Hello,

We supply web shops that sell household appliances under their own names. They want a slim round floor robot that sweeps, vacuums and wipes in one pass, for flats with hard floors and thin rugs. We expect to need 50,000 a year. Every shop wants its own accent colour on the same white robot. Returns go to our repair bench, which must be able to change the battery and worn brushes with cross-head screwdrivers.

The robot may be 90 mm high and 340 mm across, not counting its brushes, and weigh 2.2 kg. It should sweep at least 25 mm beyond its own edge, drive at 0.2 m/s or more and climb rug edges and door strips of 5 mm. It must notice by touch what it meets anywhere across its front, and stop at stairs. It holds at least 250 ml of dust and 100 ml of water, and does not drip while parked. Suction is 2.7 kPa, rated power 26 W, and a charge lasts one hour. IEC 60335-2-2 applies; in particular, no child's finger may reach the fan when the dust container is out.

Some things are fixed. The battery is our stock pack: 14.4 V, 1,500 mAh, 74 x 67 x 18.5 mm. The dock is in production. It gives 19 V and 0.6 A through two sprung contacts, 72 mm apart, which meet the robot's underside 45 mm behind its front edge and 10 mm above the floor. It guides the robot home with 38 kHz infrared beams. The same 19 V adapter also has to plug straight into the robot, with a 5.5 x 2.1 mm plug.

We mould plastics and assemble by hand. We have no two-colour presses and no paint line.

Kind regards

## Design

**What the floor and the battery allow**

I estimate 1.9 kg, so 18.6 N on the floor. Three needs set the sizes.

- *Climbing.* On a 65 mm wheel a 5 mm edge acts at a lever of √(32.5² − 27.5²) = 17.3 mm. If the two drive wheels carried everything, each would need 9.3 N x 17.3 mm = 0.16 N m for a moment.
- *Steady pull.* Cloth drag of 3.6 N x 0.6 and rug resistance of a tenth of the weight make about 4 N.
- *Power.* Fan 18 W, wheels 3.6, brushes 1.8, pump 0.5 and speaker 1 make 24.9 W. Of the 26 W, 1.1 W is left for electronics.

**Layout and mechanisms**

1. **A plain suction mouth and two side brushes.** A driven roller would lift more from pile, but 1.1 W cannot feed its motor. The mouth is 75 x 20 mm, with a vane at each end and a soft lip behind.

2. **The dust bin lifts out of the top, right over the mouth.** A drawer at the rear needs no lid, but its way out would cross the space behind the bin, which fan and tank need. Here the duct rises 32 mm straight into the bin. The price is a 148 x 112 mm bin cover, and a lid over it.

3. **No laser turret.** The body is 78 mm high. The 12 mm left is too little for a scanning head of about 20 mm, which in the middle would also stand where the bin comes out. The robot steers by gyro, wheel encoders, infrared sensors and touch.

4. **The fan lies with its axis level, behind the bin.** Air goes up through the filter, down a channel and straight into the fan. With its axis upright, the 37 mm long fan and an elbow for its 24 mm inlet need 61 mm, where floor and deck leave 58. That would fit under 90 mm, but makes the robot higher and adds a bend. Three bars cross the inlet with gaps of 4.8 mm, less than the 5.6 mm of the smallest child's test finger.

5. **Each wheel hangs on a swinging gear case, with the motor at the pivot.** A motor on the axle would reach 8 mm into the deep part of the bin's well. At the pivot it stays below the level of the bin's raised front floor, and its weight hardly moves with the wheel. The arm drops 20 degrees, 18 mm at the axle. Its spring pulls 4.5 N at a 31.5 mm lever, or 2.7 N at the tyre. I estimate that each wheel carries 5.6 N, which keeps the arm on its upper stop; this is to be tested.

6. **Three spur stages drive each wheel.** 46/10 x 48/12 x 38/12 = 58 to 1; 4,600 rpm gives 79 rpm and 0.27 m/s. The motor's 2.6 mN m gives 0.11 N m at 73%, or 6.8 N from both tyres against the 4 N needed. The peak is 0.5 N m against 0.16. At that peak the last acetal gear sees 33 N, about 33 / (5.4 x 0.8 x 0.3) = 25 MPa at the tooth root. With 9.3 N on the wheel, the outer bronze bush carries 17 N on 8 x 4 mm, 0.5 MPa.

7. **Each brush has two stages of 54/10, 29 to 1.** It turns at 158 rpm with 0.028 N m, which is 0.4 N at the tips. Its axis stands 117 mm from the centre and its tips reach 67 mm.

8. **One bumper spans the front.** It moves back 4 mm against two sprung rods, which interrupt light beams; together they push 1.7 to 2.7 N. Slot flanks at 25 degrees turn a push from the side into a move backward, if friction stays under tan 25° = 0.47. At full speed the robot carries 0.07 J and the springs take 0.009 J. The stops take most of a hit. A steep rim on the crown reaches 79 mm up, above panel and buttons. The crown alone ends at 75 mm, and a shelf edge up to 3 mm higher would pass over it and meet the fixed front panel, which feels nothing. Pushed back all the way, the rim still clears the panel by 123.6 − 4 − 119 = 0.6 mm.

9. **Colour comes from separate pieces.** Without two-colour presses or paint, the accent is a soft TPE strip that grips the bumper's lower edge. The dark sensor windows are polycarbonate panes, bonded from inside. Each hub is laid into a second mould for its tyre.

10. **The mop floats.** A rigid plate would take load off the wheels on every uneven floor. Three springs press this one down with 1.6 N in all, and 3.6 N when it is pushed up 4 mm. It clicks on by split posts and pulls off for dry work. A small pump with an anti-siphon valve feeds the cloth; a wick would go on dripping in the dock.

11. **The caster leads with skids.** Its cheeks form 29 degree ramps that lift the roller onto an edge. Mouth and mop have ramped edges too.

12. **Three sensor boards look out and down.** The front one sees a stair 29 mm before the caster's roller reaches it, 0.11 s at full speed. A magnet switch stops the drives when a wheel has dropped 15 degrees.

13. **Leads and plugs.** Leads from the rear run between bin well and wheel hoods, then through hooks on the well's front, 45 to 48 mm above the floor. Speaker, pump and brushes have unlike plugs, because a 5 V pump on a 14.4 V brush outlet would burn.

**Moulds, dies and bought parts**

- Housings, bin, tank and ducts: injection-moulded ABS, mostly 1.5 to 2 mm thick, with draft. 50,000 a year pays for steel moulds. Side cores form grilles, windows, the fan's inlet, hooks, barbs and cross holes.
- Gears, caster and lid catch: moulded acetal, for sliding without grease.
- Motor pinions: brass, turned and hobbed, 200,000 a year; one pinion serves wheels and brushes.
- Foam and felt: die-cut. Charging pads: stamped brass. Caster stem: cold-headed steel. Mouth lip: extruded TPE. Filler cap and fan sleeve: pressed silicone. Springs: coiled stainless wire.
- Bought: motors, fan, pump, battery, bushes, pins, filter, bristles, speaker, socket and screws.

**Order of assembly and service**

1. Fit pads, magnets, caster and mouth to the chassis.
2. Lower in the finished wheel drives, set the hoods over them, hook the springs and screw the hoods down.
3. Fit brush drives, bin well, fan and duct cover.
4. Join tank, pump and hoses on the bench, test for leaks, and fit them as one.
5. Fit speaker, socket, bump rods, main board and sensors; plug in the leads and lower the bin in.
6. Fit lid, front panel, catch and buttons to the shell, plug in the buttons on their long lead and screw the shell on from below.
7. Slide the bumper on and screw up its retainer.
8. Add battery, door and mop.

The battery comes out through a door with four screws; a finger reaches its plug through the bay's roof. Each brush has one screw.

**The brief, target by target**

- Height 90 mm: met, 79 over the bumper's rim.
- Width 340 mm: met, 302 over the strip.
- Mass 2.2 kg: 1.9 kg estimated, to be weighed.
- Sweeping 25 mm past the edge: met at the front corners, 117 + 67 − 151 = 33 mm. Missed straight to the side, where the brushes reach only 2 mm past the strip. Tufts 23 mm longer would get there, but would run into the tyres; is the reach at the corners enough for you?
- Speed 0.2 m/s: met by calculation, 0.27.
- 5 mm edges: torque suffices; grip and ramps to be tested.
- Touch across the front: met straight ahead, from about 20 to 67 mm above the floor; the rods break their beams after 1.6 of the 4 mm. Missed lower down: a sill too high to climb but under 19 mm, or 17.5 mm at the retainer's three skids, passes below the bumper and meets caster or chassis, which feel nothing. The retainer must reach lower; the wheel encoders can't stand in for it, as the tyres slip before the motors stall. Hits from the side, and on the sloping crown up to 75 mm, are to be tested. A shelf edge between 75 and 79 mm up meets the bumper's rim before it can reach the panel; this too is to be tested.
- Stairs: to be tested, also on dark floors. Nothing looks down behind, so the robot may only back over floor it has just crossed.
- Dust 250 ml: met, about 320 ml below the filter tray.
- Water 100 ml: met, about 37 cm² x 34 mm = 125 ml.
- No drip when parked: to be tested.
- All in one pass: met on hard floors, where brushes, mouth and cloth follow each other. Open on rugs: nothing in the model lifts the wet cloth; may it be taken off for them?
- Suction 2.7 kPa: to be tested. The closed fan just gives it, 0.55 x 1.2 x 64² = 2,700 Pa; at the mouth there is less once air flows. To hold 2.7 kPa there, the fan must be stronger and take more than its 18 W; does the closed fan's figure count for you?
- Power 26 W: to be tested; it holds only if the electronics stay under 1.1 W. If they take more, the fan must be turned down.
- One hour: missed at full suction. 21.6 Wh / 23.4 W is 55 minutes before pump and electronics. With the fan turned down to 11 W, and so with less suction, all loads together take 19 W. 21.6 Wh / 19 W is 68 minutes, so the hour should hold, but is to be timed. The closed fan then gives about 2.7 x (11/18)^(2/3) = 1.9 kPa; as your stock pack is fixed, may the hour count at that setting?
- IEC 60335-2-2: finger gap met; the rest to be tested.
- Stock battery, dock contacts and adapter plug: met in size, with a bay of 76 x 70 mm and a 5.5 x 2.1 socket. The pads are 72 mm apart and 151.3 − 105 = 46.3 mm behind the strip, 1.3 more than asked, which their 16 mm length covers. The pads' faces lie 9.6 mm above the floor, 0.4 lower than asked, which the sprung contacts have to take up; have they that travel? If not, the pads must sit deeper. Charging and homing are to be tested.
- Accent colour: met, by changing one strip.
- Repair with screwdrivers: met.

Please don't release the model that follows for moulds until low sills are felt, the bumper's rim has been tried with a shelf edge, and you have answered the questions above: a no could move the brushes or pads, change the fan or call for a mop lift.

design.py (build123d, millimetres) builds the pieces and their assembly, and ends with product, the parts list, where each made piece names the folder of its shop programs. Its other words: bodies: what moves as one, the first standing still; joins: how the copies of a body hold; joints: a tree, each at 0 in the pose drawn; stops: copies that meet at the end of a range; couples: gears, screws, belts and cables; followers: pushed along until they touch; rolls: how it runs on the floor; springs: their two ends; cables: drawn only; order: each copy with the way it comes from, and how far; show: about six seconds of the product at work; along: threaded on before the wire is fixed; limbs: a latch, tab or flap that bends as part of its piece; yearly: how many are made in a year; spec: the ratings, loads, sizes and flows of such a product; drives: what moves each axis; tools: tool points with their payload. Part 1 of 3:

FILE: design.py
"""Slim round sweeping, vacuuming and mopping robot. The front is -y, the robot's left is +x."""

import math
from functools import cache

from build123d import *


# ---------------------------------------------------------------- moulding rules and screws
WALL, THIN = 2.0, 1.6
DRAFT, RIB_DRAFT = 1.0, 0.6
BIG = dict(d=2.9, pilot=2.3, clear=3.2, boss=6.0)  # ST2.9 tapping screw
SMALL = dict(d=2.2, pilot=1.7, clear=2.5, boss=4.4)  # ST2.2 tapping screw

# ---------------------------------------------------------------- skin; bearings run from the front toward the left
BODY_R, HEIGHT, BUMPER_TOP = 150, 78, 79
SKIRT_Z, EDGE_Z = 21.5, 67.5
CROWN = [(137, 72.5), (124, 75)]  # middle and crest of the ring: radius, height
CROWN_UNDER = [(147.2, 66.1), (136.4, 70.5), (125.9, 72.8)]
DECK_Z, DECK_UNDER = 72.5, 70.5
DECK_R, GROOVE_Z = 114.5, 71.5  # the deck steps down into a groove, in which the skirts of lid and panel stand
SHELF_Z, SHELF_R = 70, 136
DISC_R, DISC_UNDER, DISC_PARTING = 119, 76, 76.4
SEAM_Y, SEAM_GAP = -65, 0.8
SHELL_END = [(110, -16.8), (170, 14.4)]  # the slanted ends of the rear wall, in plan
BUMPER_END = [(110, -22.5), (128, -14.5), (129, -12.5), (143, -6.2), (145, -7), (170, 4.2)]
SCOOP_W = 80
WINDOWS, WINDOW_Z, WINDOW_SIZE = (0, 69, -69), 54.3, (65, 19.5)
STRIP_Z, STRIP_H, STRIP_R = 23.5, 5.5, 151.3
SPEAKER_AT, SPEAKER_Z, VENT_AT, VENT_Z = 101.5, 44.5, 126.5, 42
GRILLES = [(SPEAKER_AT, SPEAKER_Z, (14, 21, 27, 27, 21, 14), (32, 32)), (VENT_AT, VENT_Z, (43, 52, 52, 43), (62, 26))]  # bearing, height, slots, field
SLOT_PITCH, SLOT_H = 5, 1.8
JACK_AT, JACK_W, JACK_TOP, JACK_R = -99.5, 12, 36, 141
BUTTON_Y, BUTTON_GAP, BUTTON_SIZE = -91, 10, (18, 14.6)
CAP_AT, CAP_TURN, CAP_L, CAP_W, CAP_Z = (-62, 81.5), 210, 36, 16, 70.8

# ---------------------------------------------------------------- lid and panel
LID_PIVOT, LID_ARM_X, LID_ARM_W, LID_OPEN = (-77, 73), 52.5, 10, 95
NECK_R, LID_PIN_R = (13.3, 18.8), 1.8
PANEL_SCREWS, PANEL_SEAT = [*((s * LID_ARM_X + u, -68.6) for s in (1, -1) for u in (-10.6, 10.6)), (0, -109)], 67.6
CATCH_Y, CATCH_W, CATCH_ARM = 115.2, 3, 20  # the back of the lid's hook; the width of hook and nose; the spring arm's length
CATCH_SCREWS, CATCH_SEAT = [(24.5, 122.2), (32, 122.2)], 64.6
KEY_X, KEY_PEGS, KEY_ROOT_Y = 12.5, [(-20, -71), (20, -71)], -73.5
KEY_BOARD_Z, KEY_SWITCH_H, KEY_SCREWS = 63.4, 4.3, [(-22, BUTTON_Y), (22, BUTTON_Y)]
KEY_LEAF_Z, KEY_GAP = (73.9, 74.9), 0.4

# ---------------------------------------------------------------- chassis
BELLY_Z, FLOOR_Z = 10, 12.4
FLAT_R, RIM_R, RIM_Z = 124, 136, 27.6
TOWERS, TOWER_Z = [(-45, -119), (45, -119), (-129.5, -16), (129.5, -16), (-100, 60), (100, 60), (0, 131)], 52
BAY, BAY_Z = (-38, 38, -88.5, -18.5), 33
DOOR_SCREWS, DOOR_SEAT = [(x, y) for y in (-68, -38) for x in (-43.5, 43.5)], 14.6
MOUTH, THROAT, THROAT_Z = (-37.5, 37.5, -12, 8), (-30, 30, -9, 5), 42
WELL_SCREWS, WELL_SEAT = [(-52, -2), (52, -2)], 38.5
LIP_Y, LIP_W = 12, 84
PAD_AT, PAD_SIZE, PAD_T, PAD_TAB = [(-36, -105), (36, -105)], (12, 16), 0.4, 5
BOARD, BOARD_Z, BOARD_T = (-38, 38, -123, -53), 43, 1.6
BATTERY_WAY = (-22, 22, -86, -61)  # a finger reaches the plug through it
BOARD_SCREWS = [(-9.5, -118.5), (9.5, -118.5), (-33, -58), (33, -58)]
SENSOR_R, SENSOR_Z, SENSOR_SCREWS = 128, 21, [(-5, 40), (5, 40)]
EYE_X, EYE_Z, DROP_X = 4.5, 50, 4
BEACON_X, BEACON_Z = 4.2, 59.5  # two receivers for the dock's beams, one at each side of a fin
PLUGS = {"battery": (0, -65), "fan": (22, -56.8), "speaker": (11, -56.5), "pump": (-11, -56.5), "socket": (-22, -56.8), "pads": (-34.2, -111),
         "buttons": (9, -107), "sensor 1": (3, -112),
         **{f"{name} {k}": (s * 34.8, y) for name, y, first in (("wheel", -67.5, 1), ("sensor", -81, 2), ("brush", -90.5, 1)) for k, s in enumerate((1, -1), first)}}
KEY_PLUG, SENSOR_PLUG, ENCODER_PLUG = (0, -94), (0, 61), (-13.2, 0)
WIRE_X, WIRE_Y, WIRE_Z = 79.6, -51.2, (45.4, 48.4)  # the leads from the rear pass the bin well in two tiers
WELL_HOOKS, HOOD_FORK, DUCT_FORK_Y = (43.5, 59.5), (92, 41), 82

# ---------------------------------------------------------------- bumper, inside
BUMP, BUMP_SIDE = 4, 2  # its travel backward and sideways
BUMPER_SCREWS, BUMPER_SCREW_R, BUMPER_BOSS_Z = (-48, -22, 22, 48), 143.6, 35
RETAINER_Z, GUIDE_AT, GUIDE_R, GUIDE_PEG = (19.3, 21.2), 77, 142, (5, 2.8)
GUIDE_FLANK, GUIDE_RIB_AT = 25, 71  # the angle of a slot's flank to the line of travel; the bearing of the retainer's ribs
ROD_X, ROD_Z, ROD_COLLAR_Y, ROD_SEAT_Y, BEAM_Y = 28, 39, -122, -105.8, -93.5

# ---------------------------------------------------------------- wheel modules
WHEEL_D, WHEEL_W, HUB_D, TREADS = 65, 15, 56, 24
CASE_X, PIVOT_Y, PIVOT_Z, ARM_DROP = 86, -43, 28, 20
WHEEL_STAGES = [(0.5, 10, 46), (0.6, 12, 48), (0.8, 12, 38)]  # module, pinion, wheel
SHIFT = {10: 0.42, 12: 0.35}  # profile shift of a pinion; its wheel has as much less
PINION_BACKLASH, WHEEL_BACKLASH = 0.06, 0.14  # in modules; together they outlast 0.1 in the centre distance
SHAFTS = [sum(m * (a + b) / 2 for m, a, b in WHEEL_STAGES[:k]) for k in range(4)]
ARM = SHAFTS[3]
ARM_RISE = math.degrees(math.asin((WHEEL_D / 2 - PIVOT_Z) / ARM))
AXLE_Y = PIVOT_Y + ARM * math.cos(math.radians(ARM_RISE))
CASE_R, CASE_SPLIT, CASE_W, HUB_W0 = (14.6, 18.4, 19.3), 8, 15.2, 18.5
CASE_SCREWS = [(14, 18.8), (14, -18.8), (73.7, 0)]
MOTOR_SCREW_POINTS = [(0, 8.5), (0, -8.5)]  # both motors have their tapped holes 17 apart
SLEEVE_D, STUB_D = 28.6, 8
INNER_BUSH, OUTER_BUSH = (5, 8, 3), (8, 11, 4)  # bore, outside, length
HOOD_IN = [(84, -59.2), (103.5, -59.2), (103.5, -26.5), (122.2, -26.5), (122.2, 44), (84, 44)]
HOOD_Z, HOOD_SCREWS = 55, [(111.5, -34.5), (92, 52), (114, 52)]
SPRING_X, SPRING_Z, SPRING_POST_Y = 88, 59.5, 27
MOTOR_SHAFT, PINION_W = 2.02, 4.5  # both motors have a knurled 2 mm shaft
WHEEL_NOSE, BRUSH_NOSE = 7.2, 6.7  # pinions and ring magnets are pressed on until the flat anvil meets the shaft's end
LIFT_R, LIFT_TURN, LIFT_X, LIFT_MAGNET = 17, 26, 49.6, (2, 3, 3)  # a Hall switch on the arm nears this magnet as the wheel drops, and trips at 15 degrees
PIN_SEAT = 1.98  # grips a 2 mm pin

# ---------------------------------------------------------------- caster
CASTER_Y, CASTER_WELL, TRAIL, ROLLER_D, ROLLER_W = -107.2, 34.4, 6.5, 20, 11
STEM_BORE, FORK_Z, SOCKET_Z = 3, 21.5, (27, 39)
STEM_D, CHEEK_X, AXLE_STOP_X = STEM_BORE - 0.15, (5.7, 8.2), 9.6

# ---------------------------------------------------------------- side brushes
BRUSH_AT, BRUSH_LINE, BRUSH_R = (86, -79), 212, 67
BRUSH_TEETH_TURNED = {1: 20, -1: 36}  # how far each brush stands from its line of gears
BRUSH_STAGE = (0.5, 10, 54)
BRUSH_PITCH = BRUSH_STAGE[0] * (BRUSH_STAGE[1] + BRUSH_STAGE[2]) / 2
BRUSH_CASE_Z, BRUSH_CASE_R = (19.5, 30), 16.2
TUFT_ROOT, TUFT_RAKE, HUB_R, HUB_Z = (5.4, 6.4), 8, 12, (3, 6)  # the tuft's root (radius, height) and its dip; the hub's bottom and rim
LOWER_BUSH, UPPER_BUSH = (6, 8, 4), (3, 5, 3)
BRUSH_SCREWS = [(2 * BRUSH_PITCH, 19.2), (2 * BRUSH_PITCH, -19.2), (-19.2, 0)]

# ---------------------------------------------------------------- bin
COVER, COVER_R, COVER_Z, COVER_UNDER = (-74, 74, -46, 66), 12, 74.5, 72.8
BIN_RIM, BIN_LEDGE, BIN_STEP, BIN_BOTTOM, BIN_STEP_Y = 71.8, 61, 44, 14.2, 16
BIN_HINGE_Y, HINGE_X, HINGE_SLOTS, PIN_D = 69.7, (31, 36), (-24, -8, 8, 24), 1.5
HANDLE_R, HANDLE_Y, HANDLE_PIVOT_Y, RECESS_Z = 44, -9, -5.7, 70
LATCH_Z, COVER_OPEN, BIN_OUT = 59.8, 264, 125
FILTER, BASKET_Z, TRAY_Z = (-54, 54, 13, 43), 53.6, 62.6
BEAD_H, TRAY_RIM, TRAY_KEY = 0.5, 68.5, (-40, -22, 52)
TRAY_POSTS = [*((x, -39.5) for x in (-60, -20, 20, 60)), *((x, y) for x in (-67.5, 67.5) for y in (0, 42)), *((x, 59.5) for x in (-60, -8, 40))]
FLAP_PEGS = [(-20, -15), (20, -15)]
WELL_TOP, WELL_GAP = 69.5, 1.45

# ---------------------------------------------------------------- air and water
FAN_X, FAN_Z, FAN_Y, FAN_INLET_D, GUARD_PITCH = 16, 41, 71.6, 24, 6.4
FAN_SEAT_Y, FAN_SLEEVE_D = 101, 33
FAN_SCREWS = [(FAN_X - 21.5, FAN_SEAT_Y), (FAN_X + 21.5, FAN_SEAT_Y)]
DUCT_FRONT, DUCT_BACK, DUCT_Z = [(47, 72), (108, 72), (131.5, 61)], [(47, 97), (70, 97), (96.5, 108)], 54
DUCT_SCREWS = [(62, 97), (120, 66.4)]
TANK_X, TANK_Y, TANK_R, TANK_Z, WELD_RIDGE = -16, 73, 137, (28.4, 64.3), 0.4
TANK_SCREWS, TANK_SEAT = [(-90, 83), (-45, 112)], 16.4
PUMP_AT, PUMP_SCREWS, PUMP_SEAT = (-62, 87), [(-62, 76.5), (-62, 97.5)], 18
TANK_OUTLET, DRIP_AT, NIPPLE_D = (-30, 83.5), (-24, 90.5), 3.5  # nipples for a 3 mm hose; their barbs are 0.4 larger
DRAINS = [(-79, 76), (-32, 101), (-14, 116)]
MOP_Y, MOP_R, MOP_Z, MOP_POSTS = 52, 120, (3, 6), [(-86, 62.5), (86, 62.5), (0, 110)]
MOP_FLOAT, MOP_HANG, MOP_SOCKET_Z = BELLY_Z - MOP_Z[1], 1, (16, 17.8)
PRONG, PRONG_W, PRONG_BARB, PRONG_PLAY = (0.8, 2.2), 3, 0.55, 0.15  # a prong's faces from the post's middle
SIDES = (1, -1)


# ================================================================ sketches and features
def polar(r, bearing):
    return r * math.sin(math.radians(bearing)), -r * math.cos(math.radians(bearing))


def rect(x0, x1, y0, y1, r=0.0, grow=0.0):
    with BuildSketch() as s:
        with Locations(((x0 + x1) / 2, (y0 + y1) / 2)):
            size = abs(x1 - x0) + 2 * grow, abs(y1 - y0) + 2 * grow
            RectangleRounded(*size, r + grow) if r else Rectangle(*size)
    return s.sketch


def oval(length, width, at=(0, 0), turn=0):
    with BuildSketch() as s:
        with Locations(at):
            SlotOverall(length, width, rotation=turn) if length > width else Circle(width / 2)
    return s.sketch


def disc(d, at=(0, 0)):
    return oval(d, d, at)


def outline(points, r=0.0, grow=0.0):
    """A closed outline. A point with a third value is the middle of an arc."""
    if sum(a[0] * b[1] - b[0] * a[1] for a, b in zip(points, points[1:] + points[:1])) < 0:
        points = points[::-1]
    runs = [run for run in zip(points, points[1:] + points[:1], points[2:] + points[:2]) if len(run[0]) == 2]
    face = Face(Wire([Edge.make_three_point_arc(a, b[:2], c) if len(b) == 3 else Edge.make_line(a, b) for a, b, c in runs]))
    with BuildSketch() as s:
        add(face)
        if grow:
            offset(amount=grow, kind=Kind.INTERSECTION)
        if r:
            fillet(s.vertices(), r)
    return s.sketch


def via(x, y):
    return x, y, "arc"


def flipped(points, side=-1):
    return [(side * p[0], *p[1:]) for p in points]


def prism(sketch, z0, z1, taper=DRAFT):
    """The sketch drawn from z0 to z1, narrowing toward z1."""
    face, way = sketch.face(), Vector(0, 0, abs(z1 - z0))
    solid = Solid.extrude_taper(face if face.normal_at().Z > 0 else -face, way, taper) if taper else Solid.extrude(face, way)
    return Pos(0, 0, z0) * (solid if (solid.center().Z > 0) == (z1 > z0) else solid.mirror(Plane.XY))


def pin(at, d, z0, z1, taper=0.0):
    """A round pin from z0 to z1, d across at z1, where it is thinnest."""
    root, base = d / 2 + abs(z1 - z0) * math.tan(math.radians(taper)), Plane((*at, z0), z_dir=(0, 0, z1 - z0))
    return Solid.make_cone(root, d / 2, abs(z1 - z0), base) if taper else Solid.make_cylinder(d / 2, abs(z1 - z0), base)


def rod(a, b, d):
    way = Vector(b) - Vector(a)
    return Solid.make_cylinder(d / 2, way.length, Plane(a, z_dir=way))


def turned(points, arc=360, bearing=0):
    """A section (radius, height) revolved about z; part of a turn lies evenly about a bearing."""
    return Rot(0, 0, bearing - 90 - arc / 2 if arc < 360 else bearing + 90) * Solid.revolve(Plane.XZ * outline(points).face(), arc, Axis.Z)


def across(points, x0, x1):
    """A section (y, z) drawn along x."""
    return Solid.extrude(Plane.YZ.offset(x0) * outline(points).face(), Vector(x1 - x0, 0, 0))


def facing(bearing, z=0.0):
    """A plane on the robot's axis whose normal points outward on that bearing, with y up."""
    return Rot(0, 0, bearing) * Plane.XZ.location * Pos(0, z, 0)


def pad(sketch, z0, z1, taper=DRAFT):
    add(prism(sketch, z0, z1, taper))


def pocket(sketch, z0, z1, taper=DRAFT):
    add(prism(sketch, z0, z1, taper), mode=Mode.SUBTRACT)


def cut(solids):
    add(solids, mode=Mode.SUBTRACT)


def bosses(points, d, z0, z1):
    add([pin(at, d, z0, z1, RIB_DRAFT) for at in points])


def holes(points, d, z0, z1, taper=0.0):
    cut([pin(at, d, z0, z1, taper) for at in points])


def funnel(at, d, z, way, size=0.3):
    """The chamfer of a bore d whose mouth is at z; way is 1 if the bore runs upward from there."""
    return Solid.make_cone(d / 2 + size, d / 2 - 0.05, size + 0.05, Plane((*at, z), z_dir=(0, 0, way)))


def lead_ins(points, d, z, way, size=0.3):
    cut([funnel(at, d, z, way, size) for at in points])


def ease(d, z, way, size=0.4, at=(0, 0)):
    """Chamfers the end at z of a round pin d; way is 1 if the pin points upward."""
    cut(Pos(*at) * turned([(d / 2 - size, z), (d / 2 + 0.2, z), (d / 2 + 0.2, z - way * (size + 0.2))]))


def ruled(*levels):
    """A solid through outlines, each with its height."""
    return Solid.make_loft([Pos(0, 0, z) * sketch.wire() for sketch, z in levels], ruled=True)


def wire_fork(at, turn, gap, z):
    """Two ribs that stand on a face at z and hold a lead between them; at turn 0 the lead runs along x."""
    add([Pos(*at) * Rot(0, 0, turn) * prism(rect(-2.5, 2.5, s * gap / 2, s * (gap / 2 + 1.4)), z - 0.5, z + 6) for s in SIDES])


def pilots(points, d, z0, z1):
    """Holes for tapping screws from z0 to z1; they have draft, and are d across half way in."""
    return [pin(at, d - abs(z1 - z0) * math.tan(math.radians(RIB_DRAFT)), z0, z1, RIB_DRAFT) for at in points]


def teeth(module, count, shift, backlash, turn=0.0):
    """Involute spur teeth, 20 degrees. At turn 0 a tooth lies on +x."""
    pitch, pressure = module * count / 2, math.radians(20)
    base, tip, root = pitch * math.cos(pressure), pitch + module * (1 + shift), pitch - module * (1.25 - shift)
    involute = lambda a: math.tan(a) - a
    half = lambda r: (math.pi / 2 + 2 * shift * math.tan(pressure) - backlash) / count + involute(pressure) - involute(math.acos(min(base / r, 1)))
    low, points = max(base, root), []
    for k in range(count):
        middle = (k + turn) * 2 * math.pi / count
        at = lambda r, side: (r * math.cos(middle + side * half(r)), r * math.sin(middle + side * half(r)))
        flank = lambda side: [at(root, side)] * (root < base - 0.02) + [at(low, side), via(*at((low + tip) / 2, side)), at(tip, side)]
        points += flank(-1) + flank(1)[::-1]
    return outline(points)


def pinion_teeth(stage):
    return teeth(stage[0], stage[1], SHIFT[stage[1]], PINION_BACKLASH)


def wheel_teeth(stage):
    return teeth(stage[0], stage[2], -SHIFT[stage[1]], WHEEL_BACKLASH, 0.5)


# ================================================================ skin
def wall_r(z, inset=0.0):
    return BODY_R - inset - (z - SKIRT_Z) * math.tan(math.radians(DRAFT))


def inside_wall(inset, z0=10, z1=66):
    """All that lies more than inset under the side wall's face."""
    return turned([(0, z0), (wall_r(z0, inset), z0), (wall_r(z1, inset), z1), (0, z1)])


def crown(z0):
    """The side wall, its rounded edge and the ring's crown, up to the crest."""
    r = wall_r(EDGE_Z)
    return [(wall_r(z0), z0), (r, EDGE_Z - 0.7), via(r - 0.2, EDGE_Z - 0.1), (r - 0.7, EDGE_Z + 0.3), via(*CROWN[0]), CROWN[1]]


def crown_under(z0):
    return [(wall_r(z0, WALL), z0), CROWN_UNDER[0], via(*CROWN_UNDER[1]), CROWN_UNDER[2]]


def rear_zone(grow=0.0):
    return outline([*SHELL_END, (170, 170), (-170, 170), *flipped(SHELL_END[::-1])], grow=grow)


def bumper_zone(grow=0.0):
    return outline([*flipped(BUMPER_END), (-170, -170), (170, -170), *BUMPER_END[::-1]], grow=grow)


def sideways(sketch, depth):
    """A sketch (y, z) sunk along x into the left wall, as one side core forms it."""
    return Plane.YZ * prism(sketch, 90, 153, 0) - inside_wall(depth)


def wall_span(bearing, a, b):
    """Length and middle, in y, of the stretch of wall that lies from a to b past a bearing."""
    y0, y1 = (polar(wall_r(VENT_Z), bearing + math.degrees(u / BODY_R))[1] for u in (a, b))
    return abs(y1 - y0), (y0 + y1) / 2


def grille_slots(depth):
    """Level slots, each split by an upright bar. Their ends run along x"""
    rows = [(bearing, z + (k - (len(lengths) - 1) / 2) * SLOT_PITCH, n) for bearing, z, lengths, _ in GRILLES for k, n in enumerate(lengths)]
    return [sideways(oval(length, SLOT_H, (y, z)), depth) for bearing, z, n in rows for length, y in (wall_span(bearing, s * 0.7, s * n / 2) for s in SIDES)]


def grille_field(bearing, z, length, height):
    """The shallow recess round a grille."""
    ends = [wall_span(bearing, s * (length / 2 - height), s * length / 2) for s in SIDES[:1 + (length > height)]]
    with BuildSketch() as s:
        for width, y in ends:
            with Locations((y, z)):
                Ellipse(width / 2, height / 2)
        if length > height:
            add(rect(ends[0][1], ends[1][1], z - height / 2, z + height / 2))
    return sideways(s.sketch, 0.5)


def jack_notch(grow=0.3):
    return Rot(0, 0, JACK_AT) * prism(rect(-JACK_W / 2, JACK_W / 2, -155, -143, grow=grow), SKIRT_Z - 1, JACK_TOP + 0.1, RIB_DRAFT)


def scoop(lower=0.0):
    """The ring is hollowed down to the groove behind the lid, with a ramp at each side."""
    w, z = SCOOP_W / 2, GROOVE_Z - lower
    return (Rot(0, 0, 90) * across([(-w - 10, z + 6), (-w + 5, z - 0.5), (w - 5, z - 0.5), (w + 10, z + 6)], 100, 150)
            & turned([(120.6, z + 0.2), (124.5, z + 0.2), (138, z + 3), (138, z + 7), (120.6, z + 7)], 80, 180))


def cap_outline(grow=0.0):
    """The filler cap's tongue, about its plug."""
    w, nose = CAP_W / 2, 4
    return outline([(nose + w - CAP_L, -w), (nose, -w), via(nose + w, 0), (nose, w), (nose + w - CAP_L, w)], grow=grow)


CAP_PLACE = Pos(*CAP_AT) * Rot(0, 0, CAP_TURN)


@cache
def make_top_shell():
    pivot_y, pivot_z = LID_PIVOT
    arms = [s * LID_ARM_X for s in SIDES]
    deck = [(DECK_R + 0.8, GROOVE_Z), (DECK_R, DECK_Z), (0, DECK_Z)]
    deck_under = [(DECK_R - 0.2, GROOVE_Z - WALL), (DECK_R - 1, DECK_UNDER), (0, DECK_UNDER)]
    with BuildPart() as p:
        # Rear wall and ring; deck, with the shelf that the bumper slides on.
        add(turned([(0, SKIRT_Z), *crown(SKIRT_Z), (121, GROOVE_Z), *deck], bearing=180))
        add(prism(rear_zone(), SKIRT_Z, HEIGHT, RIB_DRAFT), mode=Mode.INTERSECT)
        add(turned([(0, 60), (SHELF_R + 0.1, 60), (SHELF_R, 67.5), (131, SHELF_Z), (119.2, SHELF_Z), (119, GROOVE_Z), *deck], bearing=180))
        rear_room = turned([(0, 10), *crown_under(10), (122.4, GROOVE_Z - WALL), *deck_under], bearing=180) & prism(rear_zone(-WALL), 10, HEIGHT, RIB_DRAFT)
        cut(rear_room - scoop(WALL + 0.2))
        cut(turned([(0, 10), (139, 10), (138.2, 65.6), (135.2, 65.6), (130.5, SHELF_Z - WALL), (117.4, SHELF_Z - WALL), (117.3, GROOVE_Z - WALL), *deck_under], bearing=180))
        # Finger scoop behind the lid, and the hole for its catch.
        cut(scoop())
        pocket(rect(-CATCH_W / 2 - 1.2, CATCH_W / 2 + 1.2, CATCH_Y - 2.2, CATCH_Y + 4.2, 1), HEIGHT, 60, 0)
        # Bin opening with its collar, filler recess.
        pad(rect(*COVER, COVER_R, WELL_GAP + 1.8), DECK_UNDER, WELL_TOP, 0)
        add([CAP_PLACE * prism(face, DECK_UNDER, WELL_TOP, 0) for face in (cap_outline(2.2), disc(CAP_W + 4, (7.5, 0)))])
        pad(disc(CAP_W + 3, CAP_AT), DECK_UNDER, CAP_Z - 1.5, 0)  # seat of the filler's seal
        pocket(rect(*COVER, COVER_R, WELL_GAP), HEIGHT, 60, 0)
        pocket(rect(-HINGE_X[1] - 1.5, HINGE_X[1] + 1.5, 60, BIN_HINGE_Y + 3.8, 1), HEIGHT, 60, 0)
        cut([CAP_PLACE * prism(cap_outline(0.5), DECK_Z, CAP_Z), CAP_PLACE * prism(oval(CAP_W + 7, CAP_W + 0.6, (4.3, 0)), DECK_Z, CAP_Z)])
        holes([CAP_AT], 14, HEIGHT, 60)
        # Pockets and saddles for the lid's goosenecks.
        for x in arms:
            pad(rect(x - 7.6, x + 7.6, pivot_y - 5.4, -52.4, 2), DECK_UNDER, 52)
            pad(rect(x - 11, x + 11, pivot_y - 3, pivot_y + 3, 1), DECK_UNDER, 69.3, 0)
            pocket(rect(x - 6, x + 6, pivot_y - 3.8, -54, 0.6), DECK_Z, 53.6)
            cut(rod((x - 9.5, pivot_y, pivot_z), (x + 9.5, pivot_y, pivot_z), 2 * LID_PIN_R + 0.2))
        # Cups for the panel, posts for the catch and the button board, bosses for the chassis
        bosses(CATCH_SCREWS, SMALL["boss"], DECK_UNDER + 0.5, CATCH_SEAT)
        cut(pilots(CATCH_SCREWS, SMALL["pilot"], CATCH_SEAT, DECK_UNDER - 0.4))
        bosses(PANEL_SCREWS, 8.6, DECK_UNDER, PANEL_SEAT - THIN)
        holes(PANEL_SCREWS, 5.2, DECK_Z, PANEL_SEAT, DRAFT)
        holes(PANEL_SCREWS, SMALL["clear"], DECK_Z, 60)
        bosses(KEY_SCREWS, SMALL["boss"], DECK_UNDER, KEY_BOARD_Z + BOARD_T)
        cut(pilots(KEY_SCREWS, SMALL["pilot"], KEY_BOARD_Z + BOARD_T, DECK_UNDER + 0.3))
        holes([(s * KEY_X, BUTTON_Y) for s in SIDES], 8, HEIGHT, 60)
        for at, under in zip(TOWERS, [SHELF_Z - WALL] * 4 + [DECK_UNDER] * 2 + [GROOVE_Z]):
            bosses([at], BIG["boss"] - 0.4, under + 0.5, TOWER_Z)
            cut(pilots([at], BIG["pilot"], TOWER_Z, min(under, GROOVE_Z - WALL)))
        # Speaker and exhaust grilles, notch for the charging socket.
        cut([grille_field(bearing, z, *size) for bearing, z, _, size in GRILLES])
        cut(grille_slots(WALL + 1))
        cut(jack_notch())
    return p.part


def top_disc():
    """The hollow disc that lid and front panel are both cut from."""
    r = DISC_R
    return turned([(0, DISC_UNDER), (r - 2, DISC_UNDER), (r - 1.8, GROOVE_Z), (r - 0.2, GROOVE_Z), (r, DISC_PARTING), via(r - 0.5, HEIGHT - 0.45), (r - 1.6, HEIGHT), (0, HEIGHT)])


def neck_bowl():
    """The hollow side of a gooseneck, from the pivot round to the lid."""
    (y, z), r = LID_PIVOT, NECK_R[0]
    return [(y + LID_PIN_R + 0.02, z), (y + 1.98, z - math.sqrt(r * r - 1.98 ** 2)), via(y + r * 0.8, z - r * 0.6), (y + r, z)]


def neck_width(x):
    return prism(rect(x - LID_ARM_W / 2, x + LID_ARM_W / 2, -90, -40), HEIGHT, 50, RIB_DRAFT)


SKIRT_CUT_Z, HOOK_Z = DISC_UNDER - 0.6, 71.3


def finger_bevel():
    """The lid's edge is bevelled from below, so that a fingertip in the scoop lifts it"""
    return turned([(DISC_R - 1.8, SKIRT_CUT_Z - 0.1), (DISC_R + 0.6, SKIRT_CUT_Z - 0.1), (DISC_R + 0.6, HEIGHT - 0.4)], 36, 180)


def catch_section(points, z0, z1):
    """A section, measured back from the lid's hook, that narrows from z0 toward z1."""
    return across([(CATCH_Y + u, z) for u, z in points], -CATCH_W, CATCH_W) & prism(rect(-CATCH_W / 2, CATCH_W / 2, 100, 130), z0, z1, RIB_DRAFT)


def make_lid_catch():
    """Its nose stands through the deck and overlaps the lid's hook by 0.8 on a 55 degree ramp."""
    foot, (end, y) = CATCH_SEAT - THIN, CATCH_SCREWS[1]
    with BuildPart() as p:
        pad(rect(-0.5, end + 3, CATCH_Y + 1.35, CATCH_Y + 3.25), foot, GROOVE_Z - WALL - 0.6, RIB_DRAFT)
        pad(rect(CATCH_ARM, end + 3, CATCH_Y + 2, y + 3), foot, CATCH_SEAT, 0)
        add(catch_section([(1.3, foot), (1.2, HOOK_Z), (0.2, HOOK_Z + 0.7), (0.2, HOOK_Z + 1), (1.3, HOOK_Z + 2.6), (2.8, HOOK_Z + 2.6), (3.3, foot)], foot, 75))
        holes(CATCH_SCREWS, SMALL["clear"], foot, CATCH_SEAT)
    return p.part


@cache
def make_lid():
    (y, z), (inner, outer), edge = LID_PIVOT, NECK_R, SEAM_Y + SEAM_GAP / 2
    with BuildPart() as p:
        add(top_disc())
        cut(across([(-130, 70), (edge + 1.7, 70), (edge, DISC_UNDER), (edge, 80), (-130, 80)], -130, 130))
        # The skirt is cut back for a finger; the catch's hook and four ribbed pads stand under the plate.
        pocket(rect(-42, 42, 100, 130), GROOVE_Z - 1, SKIRT_CUT_Z, 20)
        cut(finger_bevel())
        hook = [(-1.6, DISC_UNDER), (-1.5, HOOK_Z - 0.8), (0.5, HOOK_Z - 0.8), (1, HOOK_Z - 0.4), (1, HOOK_Z), (0, HOOK_Z + 0.7), (0, SKIRT_CUT_Z), (2, SKIRT_CUT_Z), (2, DISC_UNDER)]
        add(catch_section(hook, DISC_UNDER, 70))
        for bearing in (-152, -78, 78, 152):
            pad(disc(11, polar(DISC_R - 6.3, bearing)), DISC_UNDER, DISC_UNDER - 0.3, 0)
            add(Rot(0, 0, bearing) * prism(rect(-0.6, 0.6, -DISC_R + 1, -DISC_R + 7), DISC_UNDER, DISC_UNDER - 1.5))
        # Two goosenecks with three ribs each, and their pivot pins.
        for x in (s * LID_ARM_X for s in SIDES):
            pocket(rect(x - LID_ARM_W / 2 - 0.3, x + LID_ARM_W / 2 + 0.3, -70, y + inner), 80, 70, 0)
            back = [(y + outer + 3.2, DISC_UNDER + 0.2), (y + outer, z - 1), via(y + outer * 0.6, z - outer * 0.8), (y - 2.3, z - outer + 0.15)]
            add(across([*neck_bowl(), (y + inner, DISC_UNDER + 0.2), *back, (y - 2.6, z), via(y - 0.4, z + 2.2)], x - 6, x + 6) & neck_width(x))
            rim = rod((x - 6, y, z), (x + 6, y, z), 2 * inner + 3.8)
            cut([prism(rect(x + u - 1.15, x + u + 1.15, y + 0.5, -50), 53, DISC_UNDER, RIB_DRAFT) - rim - prism(rect(x - 6, x + 6, -70, y + inner + 1.9), z, HEIGHT, 0) for u in (-1.9, 1.9)])
            add(rod((x - 9, y, z), (x + 9, y, z), 2 * LID_PIN_R))
    return p.part


def button_outline(side, grow=0.0):
    """Half an ellipse with rounded corners."""
    with BuildSketch() as s:
        with Locations((side * BUTTON_GAP / 2, BUTTON_Y)):
            Ellipse(BUTTON_SIZE[0] + grow, BUTTON_SIZE[1] / 2 + grow)
        add(rect(side * (BUTTON_GAP / 2 - grow), side * 40, BUTTON_Y - 20, BUTTON_Y + 20), mode=Mode.INTERSECT)
        fillet([v for v in s.vertices() if abs(v.X) < BUTTON_GAP], max(1 + grow, 0.4))
    return s.sketch


@cache
def make_front_panel():
    (y, z), edge, r = LID_PIVOT, SEAM_Y - SEAM_GAP / 2, LID_PIN_R + 0.1
    with BuildPart() as p:
        add(top_disc())
        add(prism(rect(-98.5, 98.5, edge - 1.5, edge + 2), DISC_UNDER + 0.1, DECK_Z) & pin((0, 0), 2 * DISC_R - 2, 70, 80))
        cut(across([(edge - 0.1, 70), (130, 70), (130, 80), (edge, 80), (edge, DISC_UNDER)], -130, 130))
        for x in (s * LID_ARM_X for s in SIDES):  # ways for the goosenecks, and caps over their pins
            pocket(rect(x - 6, x + 6, edge - 3, edge + 1), 70, DISC_UNDER)
            add([prism(rect(x + u - 1.1, x + u + 1.1, y - 3.8, edge - 0.5), DISC_UNDER, DECK_Z) for u in (-7.6, 7.6)])
            cut(across([(y - r - 0.05, 70), (y + r + 0.05, 70), (y + r, z), via(y, z + r), (y - r, z)], x - 10, x + 10))
        bosses(PANEL_SCREWS, SMALL["boss"], DISC_UNDER, PANEL_SEAT)
        cut(pilots(PANEL_SCREWS, SMALL["pilot"], PANEL_SEAT, DISC_UNDER))
        bosses(KEY_PEGS, 2.8, DISC_UNDER, KEY_LEAF_Z[1])
        bosses(KEY_PEGS, 1.8, DISC_UNDER, DECK_Z + 0.2)
        for side in SIDES:
            pocket(button_outline(side, 0.3), 80, 70, 0)
    return p.part


@cache
def make_keypad():
    """Two hollow buttons, each on a leaf from one bar."""
    with BuildPart() as p:
        pad(rect(-23, 23, KEY_ROOT_Y, KEY_ROOT_Y + 5, 1), DECK_Z, KEY_LEAF_Z[1], 0)
        holes(KEY_PEGS, 2, 70, 80)
        for side in SIDES:
            x = side * KEY_X
            add(Solid.make_loft([Pos(0, 0, z) * button_outline(side, grow).wire() for z, grow in ((KEY_LEAF_Z[0], 0.05), (HEIGHT + 0.3, -0.05))]))
            pad(rect(x - 2, x + 2, BUTTON_Y + 5.5, KEY_ROOT_Y + 0.5), *KEY_LEAF_Z, 0)
            cut(Solid.make_loft([Pos(0, 0, z) * button_outline(side, grow).wire() for z, grow in ((KEY_LEAF_Z[0] - 0.5, -1.2), (HEIGHT - 1.1, -1.3))]))
            bosses([(x, BUTTON_Y)], 2.4, HEIGHT - 1, KEY_BOARD_Z + BOARD_T + KEY_SWITCH_H + KEY_GAP)
    return p.part


def window_opening(bearing):
    """Bevelled all round, and more so at its ends."""
    length, height = WINDOW_SIZE
    return facing(bearing, WINDOW_Z) * Solid.make_loft([Pos(0, 0, r) * oval(length + 0.9 * (r - 146), height + 0.14 * (r - 149)).wire() for r in (140, 152)], ruled=True)


BUMPER_FOOT = STRIP_Z + 1.2


def below_boss_tops():
    """The tops of the bumper's bosses fall toward the middle"""
    return turned([(138, 10), (149, 10), (149, BUMPER_BOSS_Z + 0.5), (138, BUMPER_BOSS_Z - 0.5)])


@cache
def make_bumper():
    with BuildPart() as p:
        # A steep rim on the crown meets shelf edges before the front panel does; it slopes down toward its ends.
        rim = [(125.9, 74.8), (125.5, BUMPER_TOP - 0.5), (125, BUMPER_TOP), (124.2, BUMPER_TOP), (123.7, BUMPER_TOP - 0.5)]
        add(turned([*crown(BUMPER_FOOT)[:-1], *rim, (123.5, SHELF_Z + 0.1), (125.2, SHELF_Z + 0.1), *crown_under(BUMPER_FOOT)[::-1]], 200))
        add(prism(bumper_zone(), BUMPER_FOOT, BUMPER_TOP + 1, RIB_DRAFT), mode=Mode.INTERSECT)
        cut(across([(-37, BUMPER_TOP + 0.2), (-16, 75.2), (0, 75.2), (0, BUMPER_TOP + 2), (-37, BUMPER_TOP + 2)], -130, 130))
        cut([window_opening(bearing) for bearing in WINDOWS])
        # Short cored bosses for the retainer, each tied to the wall by a thin rib
        points, slope = [polar(BUMPER_SCREW_R, bearing) for bearing in BUMPER_SCREWS], below_boss_tops()
        add([Rot(0, 0, bearing) * prism(rect(-0.65, 0.65, -148.6, -BUMPER_SCREW_R), BUMPER_BOSS_Z + 1, STRIP_Z + 3.3, RIB_DRAFT) & slope for bearing in BUMPER_SCREWS])
        add([pin(at, SMALL["boss"], BUMPER_BOSS_Z + 1, RETAINER_Z[1], RIB_DRAFT) & slope for at in points])
        cut(pilots(points, SMALL["pilot"], RETAINER_Z[1], BUMPER_BOSS_Z - 2))
    return p.part


@cache
def make_window():
    """Infrared-passing pane; its flange lies on the inside of the bumper."""
    with BuildPart() as p:
        lens = facing(0, WINDOW_Z) * prism(oval(WINDOW_SIZE[0] - 2.2, WINDOW_SIZE[1] - 0.9), 138, 152, 0)
        add((lens & inside_wall(1.0)) - inside_wall(WALL + 0.5))
        flange = facing(0, WINDOW_Z) * prism(oval(WINDOW_SIZE[0] + 2.6, WINDOW_SIZE[1] + 2.6), 152, 138, 0)
        add((flange & inside_wall(WALL)) - inside_wall(WALL + 1.3))
    return p.part


@cache
def make_bumper_strip():
    """A soft channel that grips the bumper's lower edge."""
    z, top = STRIP_Z, STRIP_Z + STRIP_H
    with BuildPart() as p:
        add(turned([(146.7, z), (STRIP_R - 0.4, z), (STRIP_R, z + 0.5), (STRIP_R - 0.05, top - 0.7), (STRIP_R - 0.6, top), (wall_r(top), top), (wall_r(BUMPER_FOOT), BUMPER_FOOT),
                    (wall_r(BUMPER_FOOT, WALL), BUMPER_FOOT), (wall_r(z + 3, WALL), z + 3), (146.8, z + 3)], 174))
    return p.part


def guide_peg():
    """Its square nose stays on the front stop while a push from the other side slides it outward"""
    end, r = GUIDE_PEG[0] / 2, GUIDE_PEG[1] / 2
    with BuildPart() as p:
        pad(outline([(-r, -end), (r, -end), (r, end - r), via(0, end), (-r, end - r)]), 0, 2.9, RIB_DRAFT)
        fillet(p.faces().sort_by(Axis.Y)[0].edges().sort_by(Axis.Z)[1:3], 0.6)
    return p.part


@cache
def make_bumper_retainer():
    z0, z1 = RETAINER_Z
    with BuildPart() as p:
        add(turned([(140.4, z0), (147.2, z0), (BODY_R, z1), (BODY_R - 0.05, STRIP_Z), (147.6, STRIP_Z), (147.2, z1), (140.4, z1)], 175))
        add([turned([(142.8, z0 + 0.1), (142.9, z0 - 1.8), (144.3, z0 - 1.8), (144.6, z0 + 0.1)], 20, bearing) for bearing in WINDOWS])  # skids
        add([Pos(*polar(GUIDE_R, s * GUIDE_AT), z1) * guide_peg() for s in SIDES])
        # A rib near each peg stands inside the strip, and takes a push from the side straight from the bumper's wall
        rib = [(142.5, z1 - 0.5), (148.5, z1 - 0.5), (148.5, STRIP_Z), (146.6, STRIP_Z), (146.55, STRIP_Z + 2), (146, STRIP_Z + 3), (144.5, STRIP_Z + 3)]
        rib = across(flipped(rib), -1, 1) & prism(rect(-0.7, 0.7, -BODY_R, -140), z1 - 0.5, STRIP_Z + 4, RIB_DRAFT)
        add([Rot(0, 0, s * GUIDE_RIB_AT) * rib for s in SIDES])
        holes([polar(BUMPER_SCREW_R, bearing) for bearing in BUMPER_SCREWS], SMALL["clear"], z0, z1)
    return p.part


@cache
def make_filler_cap():
    """About its plug, with z = 0 on the recess's floor. The small hole lets air into the tank."""
    with BuildPart() as p:
        pad(cap_outline(), 0, 1.6, 3)
        add(Pos(3.9, 0) * turned([(5.8, 1), (7.7, 1), (7.5, 3.6), (6.2, 3.6)], 150, 90))
        bosses([(0, 0)], 9.6, 0, -4)
        holes([(0, 0)], 6, -4, -0.2, 2)
        holes([(0, 0)], 1.3, -4, 2)
    return p.part


# ================================================================ chassis and what is fixed in it
def brush_place(side):
    """About a brush's axis, with x toward its motor."""
    return Pos(side * BRUSH_AT[0], BRUSH_AT[1]) * Rot(0, 0, BRUSH_LINE if side > 0 else 180 - BRUSH_LINE)


def placed(place, points):
    return [tuple((place * Pos(*at)).position)[:2] for at in points]


def dish_z(r):
    """The underside of the chassis."""
    return BELLY_Z + max(r - FLAT_R, 0) * 0.41


def over_dish():
    """All that lies above the middle of the chassis's floor."""
    return turned([(0, BELLY_Z + 1.2), (FLAT_R, BELLY_Z + 1.2), (146.5, dish_z(146.5) + 1.2), (146.5, HEIGHT), (0, HEIGHT)])


def bay_outline(grow=0.0):
    with BuildSketch() as s:
        add(rect(*BAY, 3, grow))
        add([oval(16 + 2 * grow, 10 + 2 * grow, (x - math.copysign(3, x), y)) for x, y in DOOR_SCREWS])
    return s.sketch


def chimney(grow, z0, z1):
    return Solid.make_loft([Pos(0, 0, z) * rect(*size, 4, grow).wire() for size, z in ((MOUTH, z0), (THROAT, z1))], ruled=True)


def hood_outline(side, grow=0.0):
    return outline(flipped(HOOD_IN, side), 1 + grow, grow)


def pivot_bores(side):
    at = lambda x: (side * x, PIVOT_Y, PIVOT_Z)
    return [rod(at(CASE_X - 7), at(CASE_X), SLEEVE_D + 0.25), rod(at(CASE_X + CASE_W), at(CASE_X + 22), STUB_D + 0.2)]


def drop_openings():
    return [Rot(0, 0, bearing) * prism(rect(-7.5, 7.5, -SENSOR_R - 4.4, -SENSOR_R + 0.6, 1), BELLY_Z, 19) for bearing in WINDOWS]


def guide_slot(side):
    """Its slanted inner flank turns a push from the side into a move backward; it is open outward for the push from the other side."""
    x, y = polar(GUIDE_R, GUIDE_AT)
    front, inner, back = y - GUIDE_PEG[0] / 2 - 0.02, x - GUIDE_PEG[1] / 2, y + GUIDE_PEG[0] / 2 + BUMP + 0.02
    flank_end = front + BUMP_SIDE / math.tan(math.radians(GUIDE_FLANK))
    return outline(flipped([(inner, front), (inner - BUMP_SIDE, flank_end), (inner - BUMP_SIDE, back), (x + 8, back), (x + 8, front)], side))


LIFT_AT = PIVOT_Y + LIFT_R * math.cos(math.radians(LIFT_TURN - ARM_RISE)), PIVOT_Z - LIFT_R * math.sin(math.radians(LIFT_TURN - ARM_RISE)) - LIFT_MAGNET[2] / 2


def lift_pocket(side, grow):
    t, w, _ = LIFT_MAGNET
    return rect(side * LIFT_X - t / 2, side * LIFT_X + t / 2, LIFT_AT[0] - w / 2, LIFT_AT[0] + w / 2, grow=grow)


def strip_along(points, width):
    """A wall of that width along a line that runs toward +x."""
    return outline([(x, y - width / 2) for x, y in points] + [(x, y + width / 2) for x, y in points[::-1]])


ALL_HOOD_SCREWS = HOOD_SCREWS + flipped(HOOD_SCREWS)
ALL_BRUSH_SCREWS = [at for s in SIDES for at in placed(brush_place(s), BRUSH_SCREWS)]
JACK_SCREWS = placed(Rot(0, 0, JACK_AT), [(s * 9, -JACK_R) for s in SIDES])
JACK_SEAT = 25

@cache
def make_chassis():
    root, caster = BELLY_Z + 1, (0, CASTER_Y)
    with BuildPart() as p:
        # Dish: out to the shell behind, and to a rim that leaves the bumper room in front.
        add(turned([(0, BELLY_Z), (FLAT_R, BELLY_Z), (149, dish_z(149)), (149.1, SKIRT_Z), (0, SKIRT_Z)]))
        add(prism(rear_zone(-0.3), SKIRT_Z, 5), mode=Mode.INTERSECT)
        add(turned([(0, BELLY_Z), (FLAT_R, BELLY_Z), (RIM_R - 0.1, dish_z(RIM_R - 0.1)), (RIM_R, SKIRT_Z), (RIM_R - 0.1, RIM_Z), (0, RIM_Z)]))
        add(turned([(140, SKIRT_Z), (147.7, SKIRT_Z), (147.6, 25), (140, 25)], 170, 180))
        cut(turned([(0, FLOOR_Z), (FLAT_R - 0.5, FLOOR_Z), (RIM_R - WALL, dish_z(RIM_R - WALL) + 2.6), (RIM_R - 1.8, RIM_Z), (0, RIM_Z)]))
        cut(turned([(0, FLOOR_Z), (FLAT_R - 0.5, FLOOR_Z), (145.7, SKIRT_Z), (145.9, RIM_Z + 1), (0, RIM_Z + 1)]) & prism(rear_zone(-2.4), RIM_Z + 1, 5))
        cut(Rot(0, 0, JACK_AT) * prism(rect(-JACK_W / 2, JACK_W / 2, -155, -140, grow=0.4), RIM_Z, SKIRT_Z))
        # Ledges that keep the bumper's retainer down; the front two take a knock close to its screws.
        add([turned([(RIM_R - 1, SKIRT_Z), (r, SKIRT_Z), (r - 0.05, STRIP_Z - 0.2), (RIM_R - 1, STRIP_Z - 0.2)], arc, bearing)
             for s in SIDES for r, arc, bearing in ((147.4 - BUMP, 4, s * (BUMPER_SCREWS[2] - 3.6)), (144.3, 7.5, s * (GUIDE_AT + 0.8)))])
        # Battery bay, suction chimney, caster well and wheel coamings.
        pad(rect(*BAY, 3, WALL), root, BAY_Z)
        pad(bay_outline(WALL - 0.1), root, DOOR_SEAT + WALL)
        add(chimney(WALL, BELLY_Z, THROAT_Z))
        bosses([caster], CASTER_WELL + 2 * THIN, root, SOCKET_Z[0] + WALL)
        bosses([caster], STEM_BORE + 4, SOCKET_Z[0], SOCKET_Z[1])
        add([prism(hood_outline(s, WALL), root, PIVOT_Z, RIB_DRAFT) & over_dish() for s in SIDES])
        # Ribs: fan cradle, exhaust duct, bump rod guides, sensor slots, speaker pocket, posts for the wheel-drop magnets.
        ribs = [prism(rect(FAN_X - 20, FAN_X + 20, FAN_SEAT_Y - 1.1, FAN_SEAT_Y + 1.1), root, FAN_Z, RIB_DRAFT)]
        ribs += [prism(strip_along(line, 2.4), root, DUCT_Z, RIB_DRAFT) for line in (DUCT_FRONT, DUCT_BACK)]
        ribs += [prism(rect(s * ROD_X - 5, s * ROD_X + 5, y - 1.1, y + 1.1), root, BOARD_Z, RIB_DRAFT) for s in SIDES for y in (ROD_COLLAR_Y - 1, ROD_SEAT_Y + 0.8)]
        ribs += [Rot(0, 0, bearing) * prism(rect(s * 12, s * 16, -SENSOR_R - 3.5, -SENSOR_R + 1.9), root, 38, RIB_DRAFT) for bearing in WINDOWS for s in SIDES]
        ribs += [Rot(0, 0, SPEAKER_AT) * prism(rect(-w, w, -r - 2, -r), root, top, RIB_DRAFT) for w, r, top in ((9, 135.5, 50), (14, 140.2, 37))]
        ribs += [prism(rect(-83, 83, y - 0.8, y + 0.8), root, 16, RIB_DRAFT) for y in (-22, -2)]
        ribs += [prism(lift_pocket(s, 1.25), root, LIFT_AT[1] + LIFT_MAGNET[2] + 0.5, RIB_DRAFT) for s in SIDES]
        # Webs tie the posts that stand close to a wall.
        webs = [(rect(s * (HOOD_IN[3][0] + 1), s * (RIM_R - 1.9), y - 3.8, y + 3.8), RIM_Z) for s, (x, y) in zip((-1, 1), TOWERS[2:4])]
        webs += [(rect(x - math.copysign(4.5, x), x, y - 2.4, y + 2.4), DOOR_SEAT + 10) for x, y in DOOR_SCREWS] + [(rect(-12, 12, BAY[2] - 5, BAY[2] - 1), SOCKET_Z[0] + WALL)]
        ribs += [prism(web, root, top, RIB_DRAFT) for web, top in webs]
        ribs += [Rot(0, 0, math.degrees(math.atan2(x, -y))) * prism(rect(-1.9, 1.9, -RIM_R + 1.2, -math.hypot(x, y)), root, RIM_Z, RIB_DRAFT) for x, y in ALL_BRUSH_SCREWS if math.hypot(x, y) > 130]
        # Towers for the shell, and screw posts.
        posts = [(TOWERS, 9.4, TOWER_Z), (TANK_SCREWS, 10, TANK_SEAT), (ALL_HOOD_SCREWS, BIG["boss"], PIVOT_Z), (WELL_SCREWS, BIG["boss"], WELL_SEAT),
                 (FAN_SCREWS, BIG["boss"], FAN_Z), (DUCT_SCREWS, BIG["boss"], DUCT_Z), (BOARD_SCREWS, BIG["boss"] - 0.4, BOARD_Z), (MOP_POSTS, 10.6, MOP_SOCKET_Z[1]),
                 (ALL_BRUSH_SCREWS, SMALL["boss"], BRUSH_CASE_Z[1] - WALL), (JACK_SCREWS, SMALL["boss"], JACK_SEAT),
                 (DOOR_SCREWS, BIG["boss"], DOOR_SEAT + 10), ([DRIP_AT], 9.4, FLOOR_Z + 3)]
        ribs += [pin(at, d, root, top, RIB_DRAFT) for points, d, top in posts for at in points]
        ceiling = over_dish()
        add([rib & ceiling for rib in ribs])
        # Rooms that open downward.
        pocket(rect(*BAY, 3), BELLY_Z, BAY_Z - WALL)
        pocket(bay_outline(-0.02), BELLY_Z, DOOR_SEAT)
        cut(chimney(0, BELLY_Z, THROAT_Z))
        pocket(disc(CASTER_WELL, caster), BELLY_Z, SOCKET_Z[0], RIB_DRAFT)
        holes([caster], STEM_BORE, SOCKET_Z[0], SOCKET_Z[1])
        lead_ins([caster], STEM_BORE, SOCKET_Z[0], 1)
        holes(MOP_POSTS, 7.4, BELLY_Z, MOP_SOCKET_Z[0], DRAFT)
        cut([Pos(*at) * prism(rect(-PRONG[1], PRONG[1], -PRONG_W / 2, PRONG_W / 2, grow=PRONG_PLAY), *MOP_SOCKET_Z, 0) for at in MOP_POSTS])
        cut([prism(hood_outline(s, 0.2), BELLY_Z - 1, PIVOT_Z + 1, RIB_DRAFT) for s in SIDES])
        holes([(s * BRUSH_AT[0], BRUSH_AT[1]) for s in SIDES], 11.2, BELLY_Z, FLOOR_Z)
        cut(drop_openings())
        # Saddles, notches and slots.
        cut([bore for s in SIDES for bore in pivot_bores(s)])
        cut(rod((FAN_X, FAN_SEAT_Y - 5, FAN_Z), (FAN_X, FAN_SEAT_Y + 5, FAN_Z), FAN_SLEEVE_D))
        cut(facing(SPEAKER_AT, SPEAKER_Z) * pin((0, 0), 28.2, 139, 144))
        for s in SIDES:
            for y, w in ((ROD_COLLAR_Y - 1, 4.3), (ROD_SEAT_Y + 0.8, 3.5)):
                notch = [(-w / 2 - 0.06, BOARD_Z + 1), (-w / 2, ROD_Z), via(0, ROD_Z - w / 2), (w / 2, ROD_Z), (w / 2 + 0.06, BOARD_Z + 1)]
                cut(Pos(s * ROD_X, y) * Rot(0, 0, 90) * across(notch, -1.5, 1.5))
            pocket(guide_slot(s), SKIRT_Z, SKIRT_Z + WALL, 0)
            pocket(lift_pocket(s, 0.08), LIFT_AT[1] + LIFT_MAGNET[2] + 0.5, LIFT_AT[1], RIB_DRAFT)
        cut([Rot(0, 0, bearing) * prism(rect(s * 11, s * 14.4, -SENSOR_R - 1.9, -SENSOR_R + 0.3), 38, SENSOR_Z, RIB_DRAFT) for bearing in WINDOWS for s in SIDES])
        cut([prism(rect(x - PAD_TAB / 2 - 0.15, x + PAD_TAB / 2 + 0.15, y + s * (PAD_SIZE[1] / 2 - 0.75), y + s * (PAD_SIZE[1] / 2 + 0.25)), BELLY_Z, FLOOR_Z, 0) for x, y in PAD_AT for s in SIDES])
        pocket(rect(*BATTERY_WAY, 3), BAY_Z - WALL, BAY_Z, 0)
        # Screw holes; the tall posts are cored from below.
        bores = [pin(at, 6.2, BELLY_Z, TOWER_Z - 2.4, RIB_DRAFT) for at in TOWERS] + [pin(at, 6.4, BELLY_Z, TANK_SEAT - WALL, DRAFT) for at in TANK_SCREWS]
        bores += [pin(at, BIG["clear"], BELLY_Z, TOWER_Z) for at in TOWERS + TANK_SCREWS]
        for points, z0, z1 in ((ALL_HOOD_SCREWS, PIVOT_Z, FLOOR_Z + 1.6), (WELL_SCREWS, BELLY_Z, 23.6), (WELL_SCREWS, WELL_SEAT, 24.9),
                               (DOOR_SCREWS, DOOR_SEAT - 1, DOOR_SEAT + 8.8), (BOARD_SCREWS[2:], BOARD_Z, BAY_Z), (BOARD_SCREWS[:2], BOARD_Z, SOCKET_Z[0] + WALL)):
            bores += pilots(points, BIG["pilot"], z0, z1)
        for points, top in ((FAN_SCREWS, FAN_Z), (DUCT_SCREWS, DUCT_Z)):
            bores += pilots(points, BIG["pilot"], top, top - 11) + [pin(at, 2.9, BELLY_Z, top - 12.5, RIB_DRAFT) for at in points]
        for points, top, deep in ((ALL_BRUSH_SCREWS, BRUSH_CASE_Z[1] - WALL, 14.5), (JACK_SCREWS, JACK_SEAT, 6)):
            bores += pilots(points, SMALL["pilot"], top, top - deep)
        cut(bores)
        # A funnel takes the drip hose through the floor; drains lie under the tank and the pump.
        holes([DRIP_AT], 5.4, BELLY_Z, FLOOR_Z + 3, DRAFT)
        lead_ins([DRIP_AT], 5.4, FLOOR_Z + 3, -1, 1.4)
        holes(DRAINS, 4, FLOOR_Z, BELLY_Z, DRAFT)
    return p.part


@cache
def make_battery_door():
    with BuildPart() as p:
        pad(bay_outline(-0.35), BELLY_Z, BELLY_Z + 1.8)
        bosses(DOOR_SCREWS, 8.6, BELLY_Z + 1, DOOR_SEAT)
        holes(DOOR_SCREWS, 6, BELLY_Z, DOOR_SEAT - THIN, DRAFT)
        holes(DOOR_SCREWS, BIG["clear"], BELLY_Z, DOOR_SEAT)
    return p.part


def make_battery_pad():
    with BuildPart() as p:
        pad(rect(-28, 28, -24, 24, 3), 0, 1, 0)
    return p.part


@cache
def make_suction_mouth():
    """Two vanes steer the dirt to the opening; the lip hangs in the slot behind it. Nose and vanes are ramps, and the vanes stay inside the wheels' outline, so the tyres meet a low sill first."""
    z = BELLY_Z - 2.2
    with BuildPart() as p:
        pad(rect(-57, 57, -17, LIP_Y + 4.5, 4), BELLY_Z, z, 0)
        for s in SIDES:
            pad(outline(flipped([(39, LIP_Y - 2.5), (45, -12), (46.7, -12), (40.7, LIP_Y - 2.5)], s)), z, 3.5)
        cut(across([(-18, BELLY_Z - 0.1), (-3, 3.4), (-18, 3.4)], -60, 60))
        pocket(rect(*MOUTH, 4), z, BELLY_Z, 0)
        pocket(rect(-LIP_W / 2, LIP_W / 2, LIP_Y - 2, LIP_Y + 2, grow=0.1), BELLY_Z, BELLY_Z - 1, 0)
        pocket(rect(-LIP_W / 2, LIP_W / 2, LIP_Y - 0.7, LIP_Y + 0.7, grow=0.1), BELLY_Z, z, 0)
        holes(WELL_SCREWS, BIG["clear"], z, BELLY_Z)
    return p.part


LIP_HALF = [(0.45, -BELLY_Z), (0.7, -1), (2, -1), (2, 0)]
LIP_SECTION = LIP_HALF + flipped(LIP_HALF[::-1])


def make_mouth_lip():
    with BuildPart() as p:
        add(across(LIP_SECTION, -LIP_W / 2, LIP_W / 2))
    return p.part


PAD_BEND_R, PAD_TAB_H = 0.4, 6


def charging_pad(folded):
    """A plate with two tabs, which are folded over on the chassis's floor; z = 0 is its contact face."""
    y, t, r, k = PAD_SIZE[1] / 2, PAD_T, PAD_BEND_R, math.sqrt(0.5)
    u, z = y - r - t, FLOOR_Z - BELLY_Z + t - r  # the middle of the fold
    tip = u - (PAD_TAB_H - z - math.pi / 2 * (r + t / 2))
    fold = [(y, z), via(u + k * (r + t), z + k * (r + t)), (u, z + r + t), (tip, z + r + t), (tip, z + r), (u, z + r), via(u + k * r, z + k * r), (y - t, z)]
    half = [(u, 0), via(u + k * (r + t), (1 - k) * (r + t)), (y, r + t), *(fold if folded else [(y, PAD_TAB_H), (y - t, PAD_TAB_H)]), (y - t, r + t), via(u + k * r, t + (1 - k) * r), (u, t)]
    with BuildPart() as p:
        pad(rect(-PAD_SIZE[0] / 2, PAD_SIZE[0] / 2, -y + 1.4, y - 1.4, 1), 0, t, 0)
        add(across(half + flipped(half[::-1]), -PAD_TAB / 2, PAD_TAB / 2))
    return p.part


def make_charging_pad():
    return charging_pad(folded=True)


def drop_tunnels():
    return [prism(rect(s * DROP_X - 3, s * DROP_X + 3, 15, 32.6), 0, 4.3) for s in SIDES]


@cache
def make_sensor_hood():
    """z points outward from the board's face, y up. Two tunnels look out, two look down, and a fin shades each beacon receiver from the other side."""
    with BuildPart() as p:
        pad(rect(-14, 14, SENSOR_Z, SHELF_Z - WALL, 1), 0, THIN, 0)
        pad(oval(2 * EYE_X + 9.4, 9.4, (0, EYE_Z)), 0, 10)
        pad(rect(-0.75, 0.75, EYE_Z + 4, BEACON_Z + 4), 0, 12, RIB_DRAFT)
        cut([prism(rect(s * 0.75, s * (BEACON_X + 3.6), BEACON_Z - 4, BEACON_Z + 4), 0, THIN, 0) for s in SIDES])
        pad(rect(-8.4, 8.4, 18.2, 34, 1), 0, 5.5)
        bosses(SENSOR_SCREWS, SMALL["boss"], 0, 6.8)
        cut(pilots(SENSOR_SCREWS, SMALL["pilot"], 0, 5.6))
        holes([(s * EYE_X, EYE_Z) for s in SIDES], 5.9, 10, 0, DRAFT)
        cut(drop_tunnels())
    return p.part
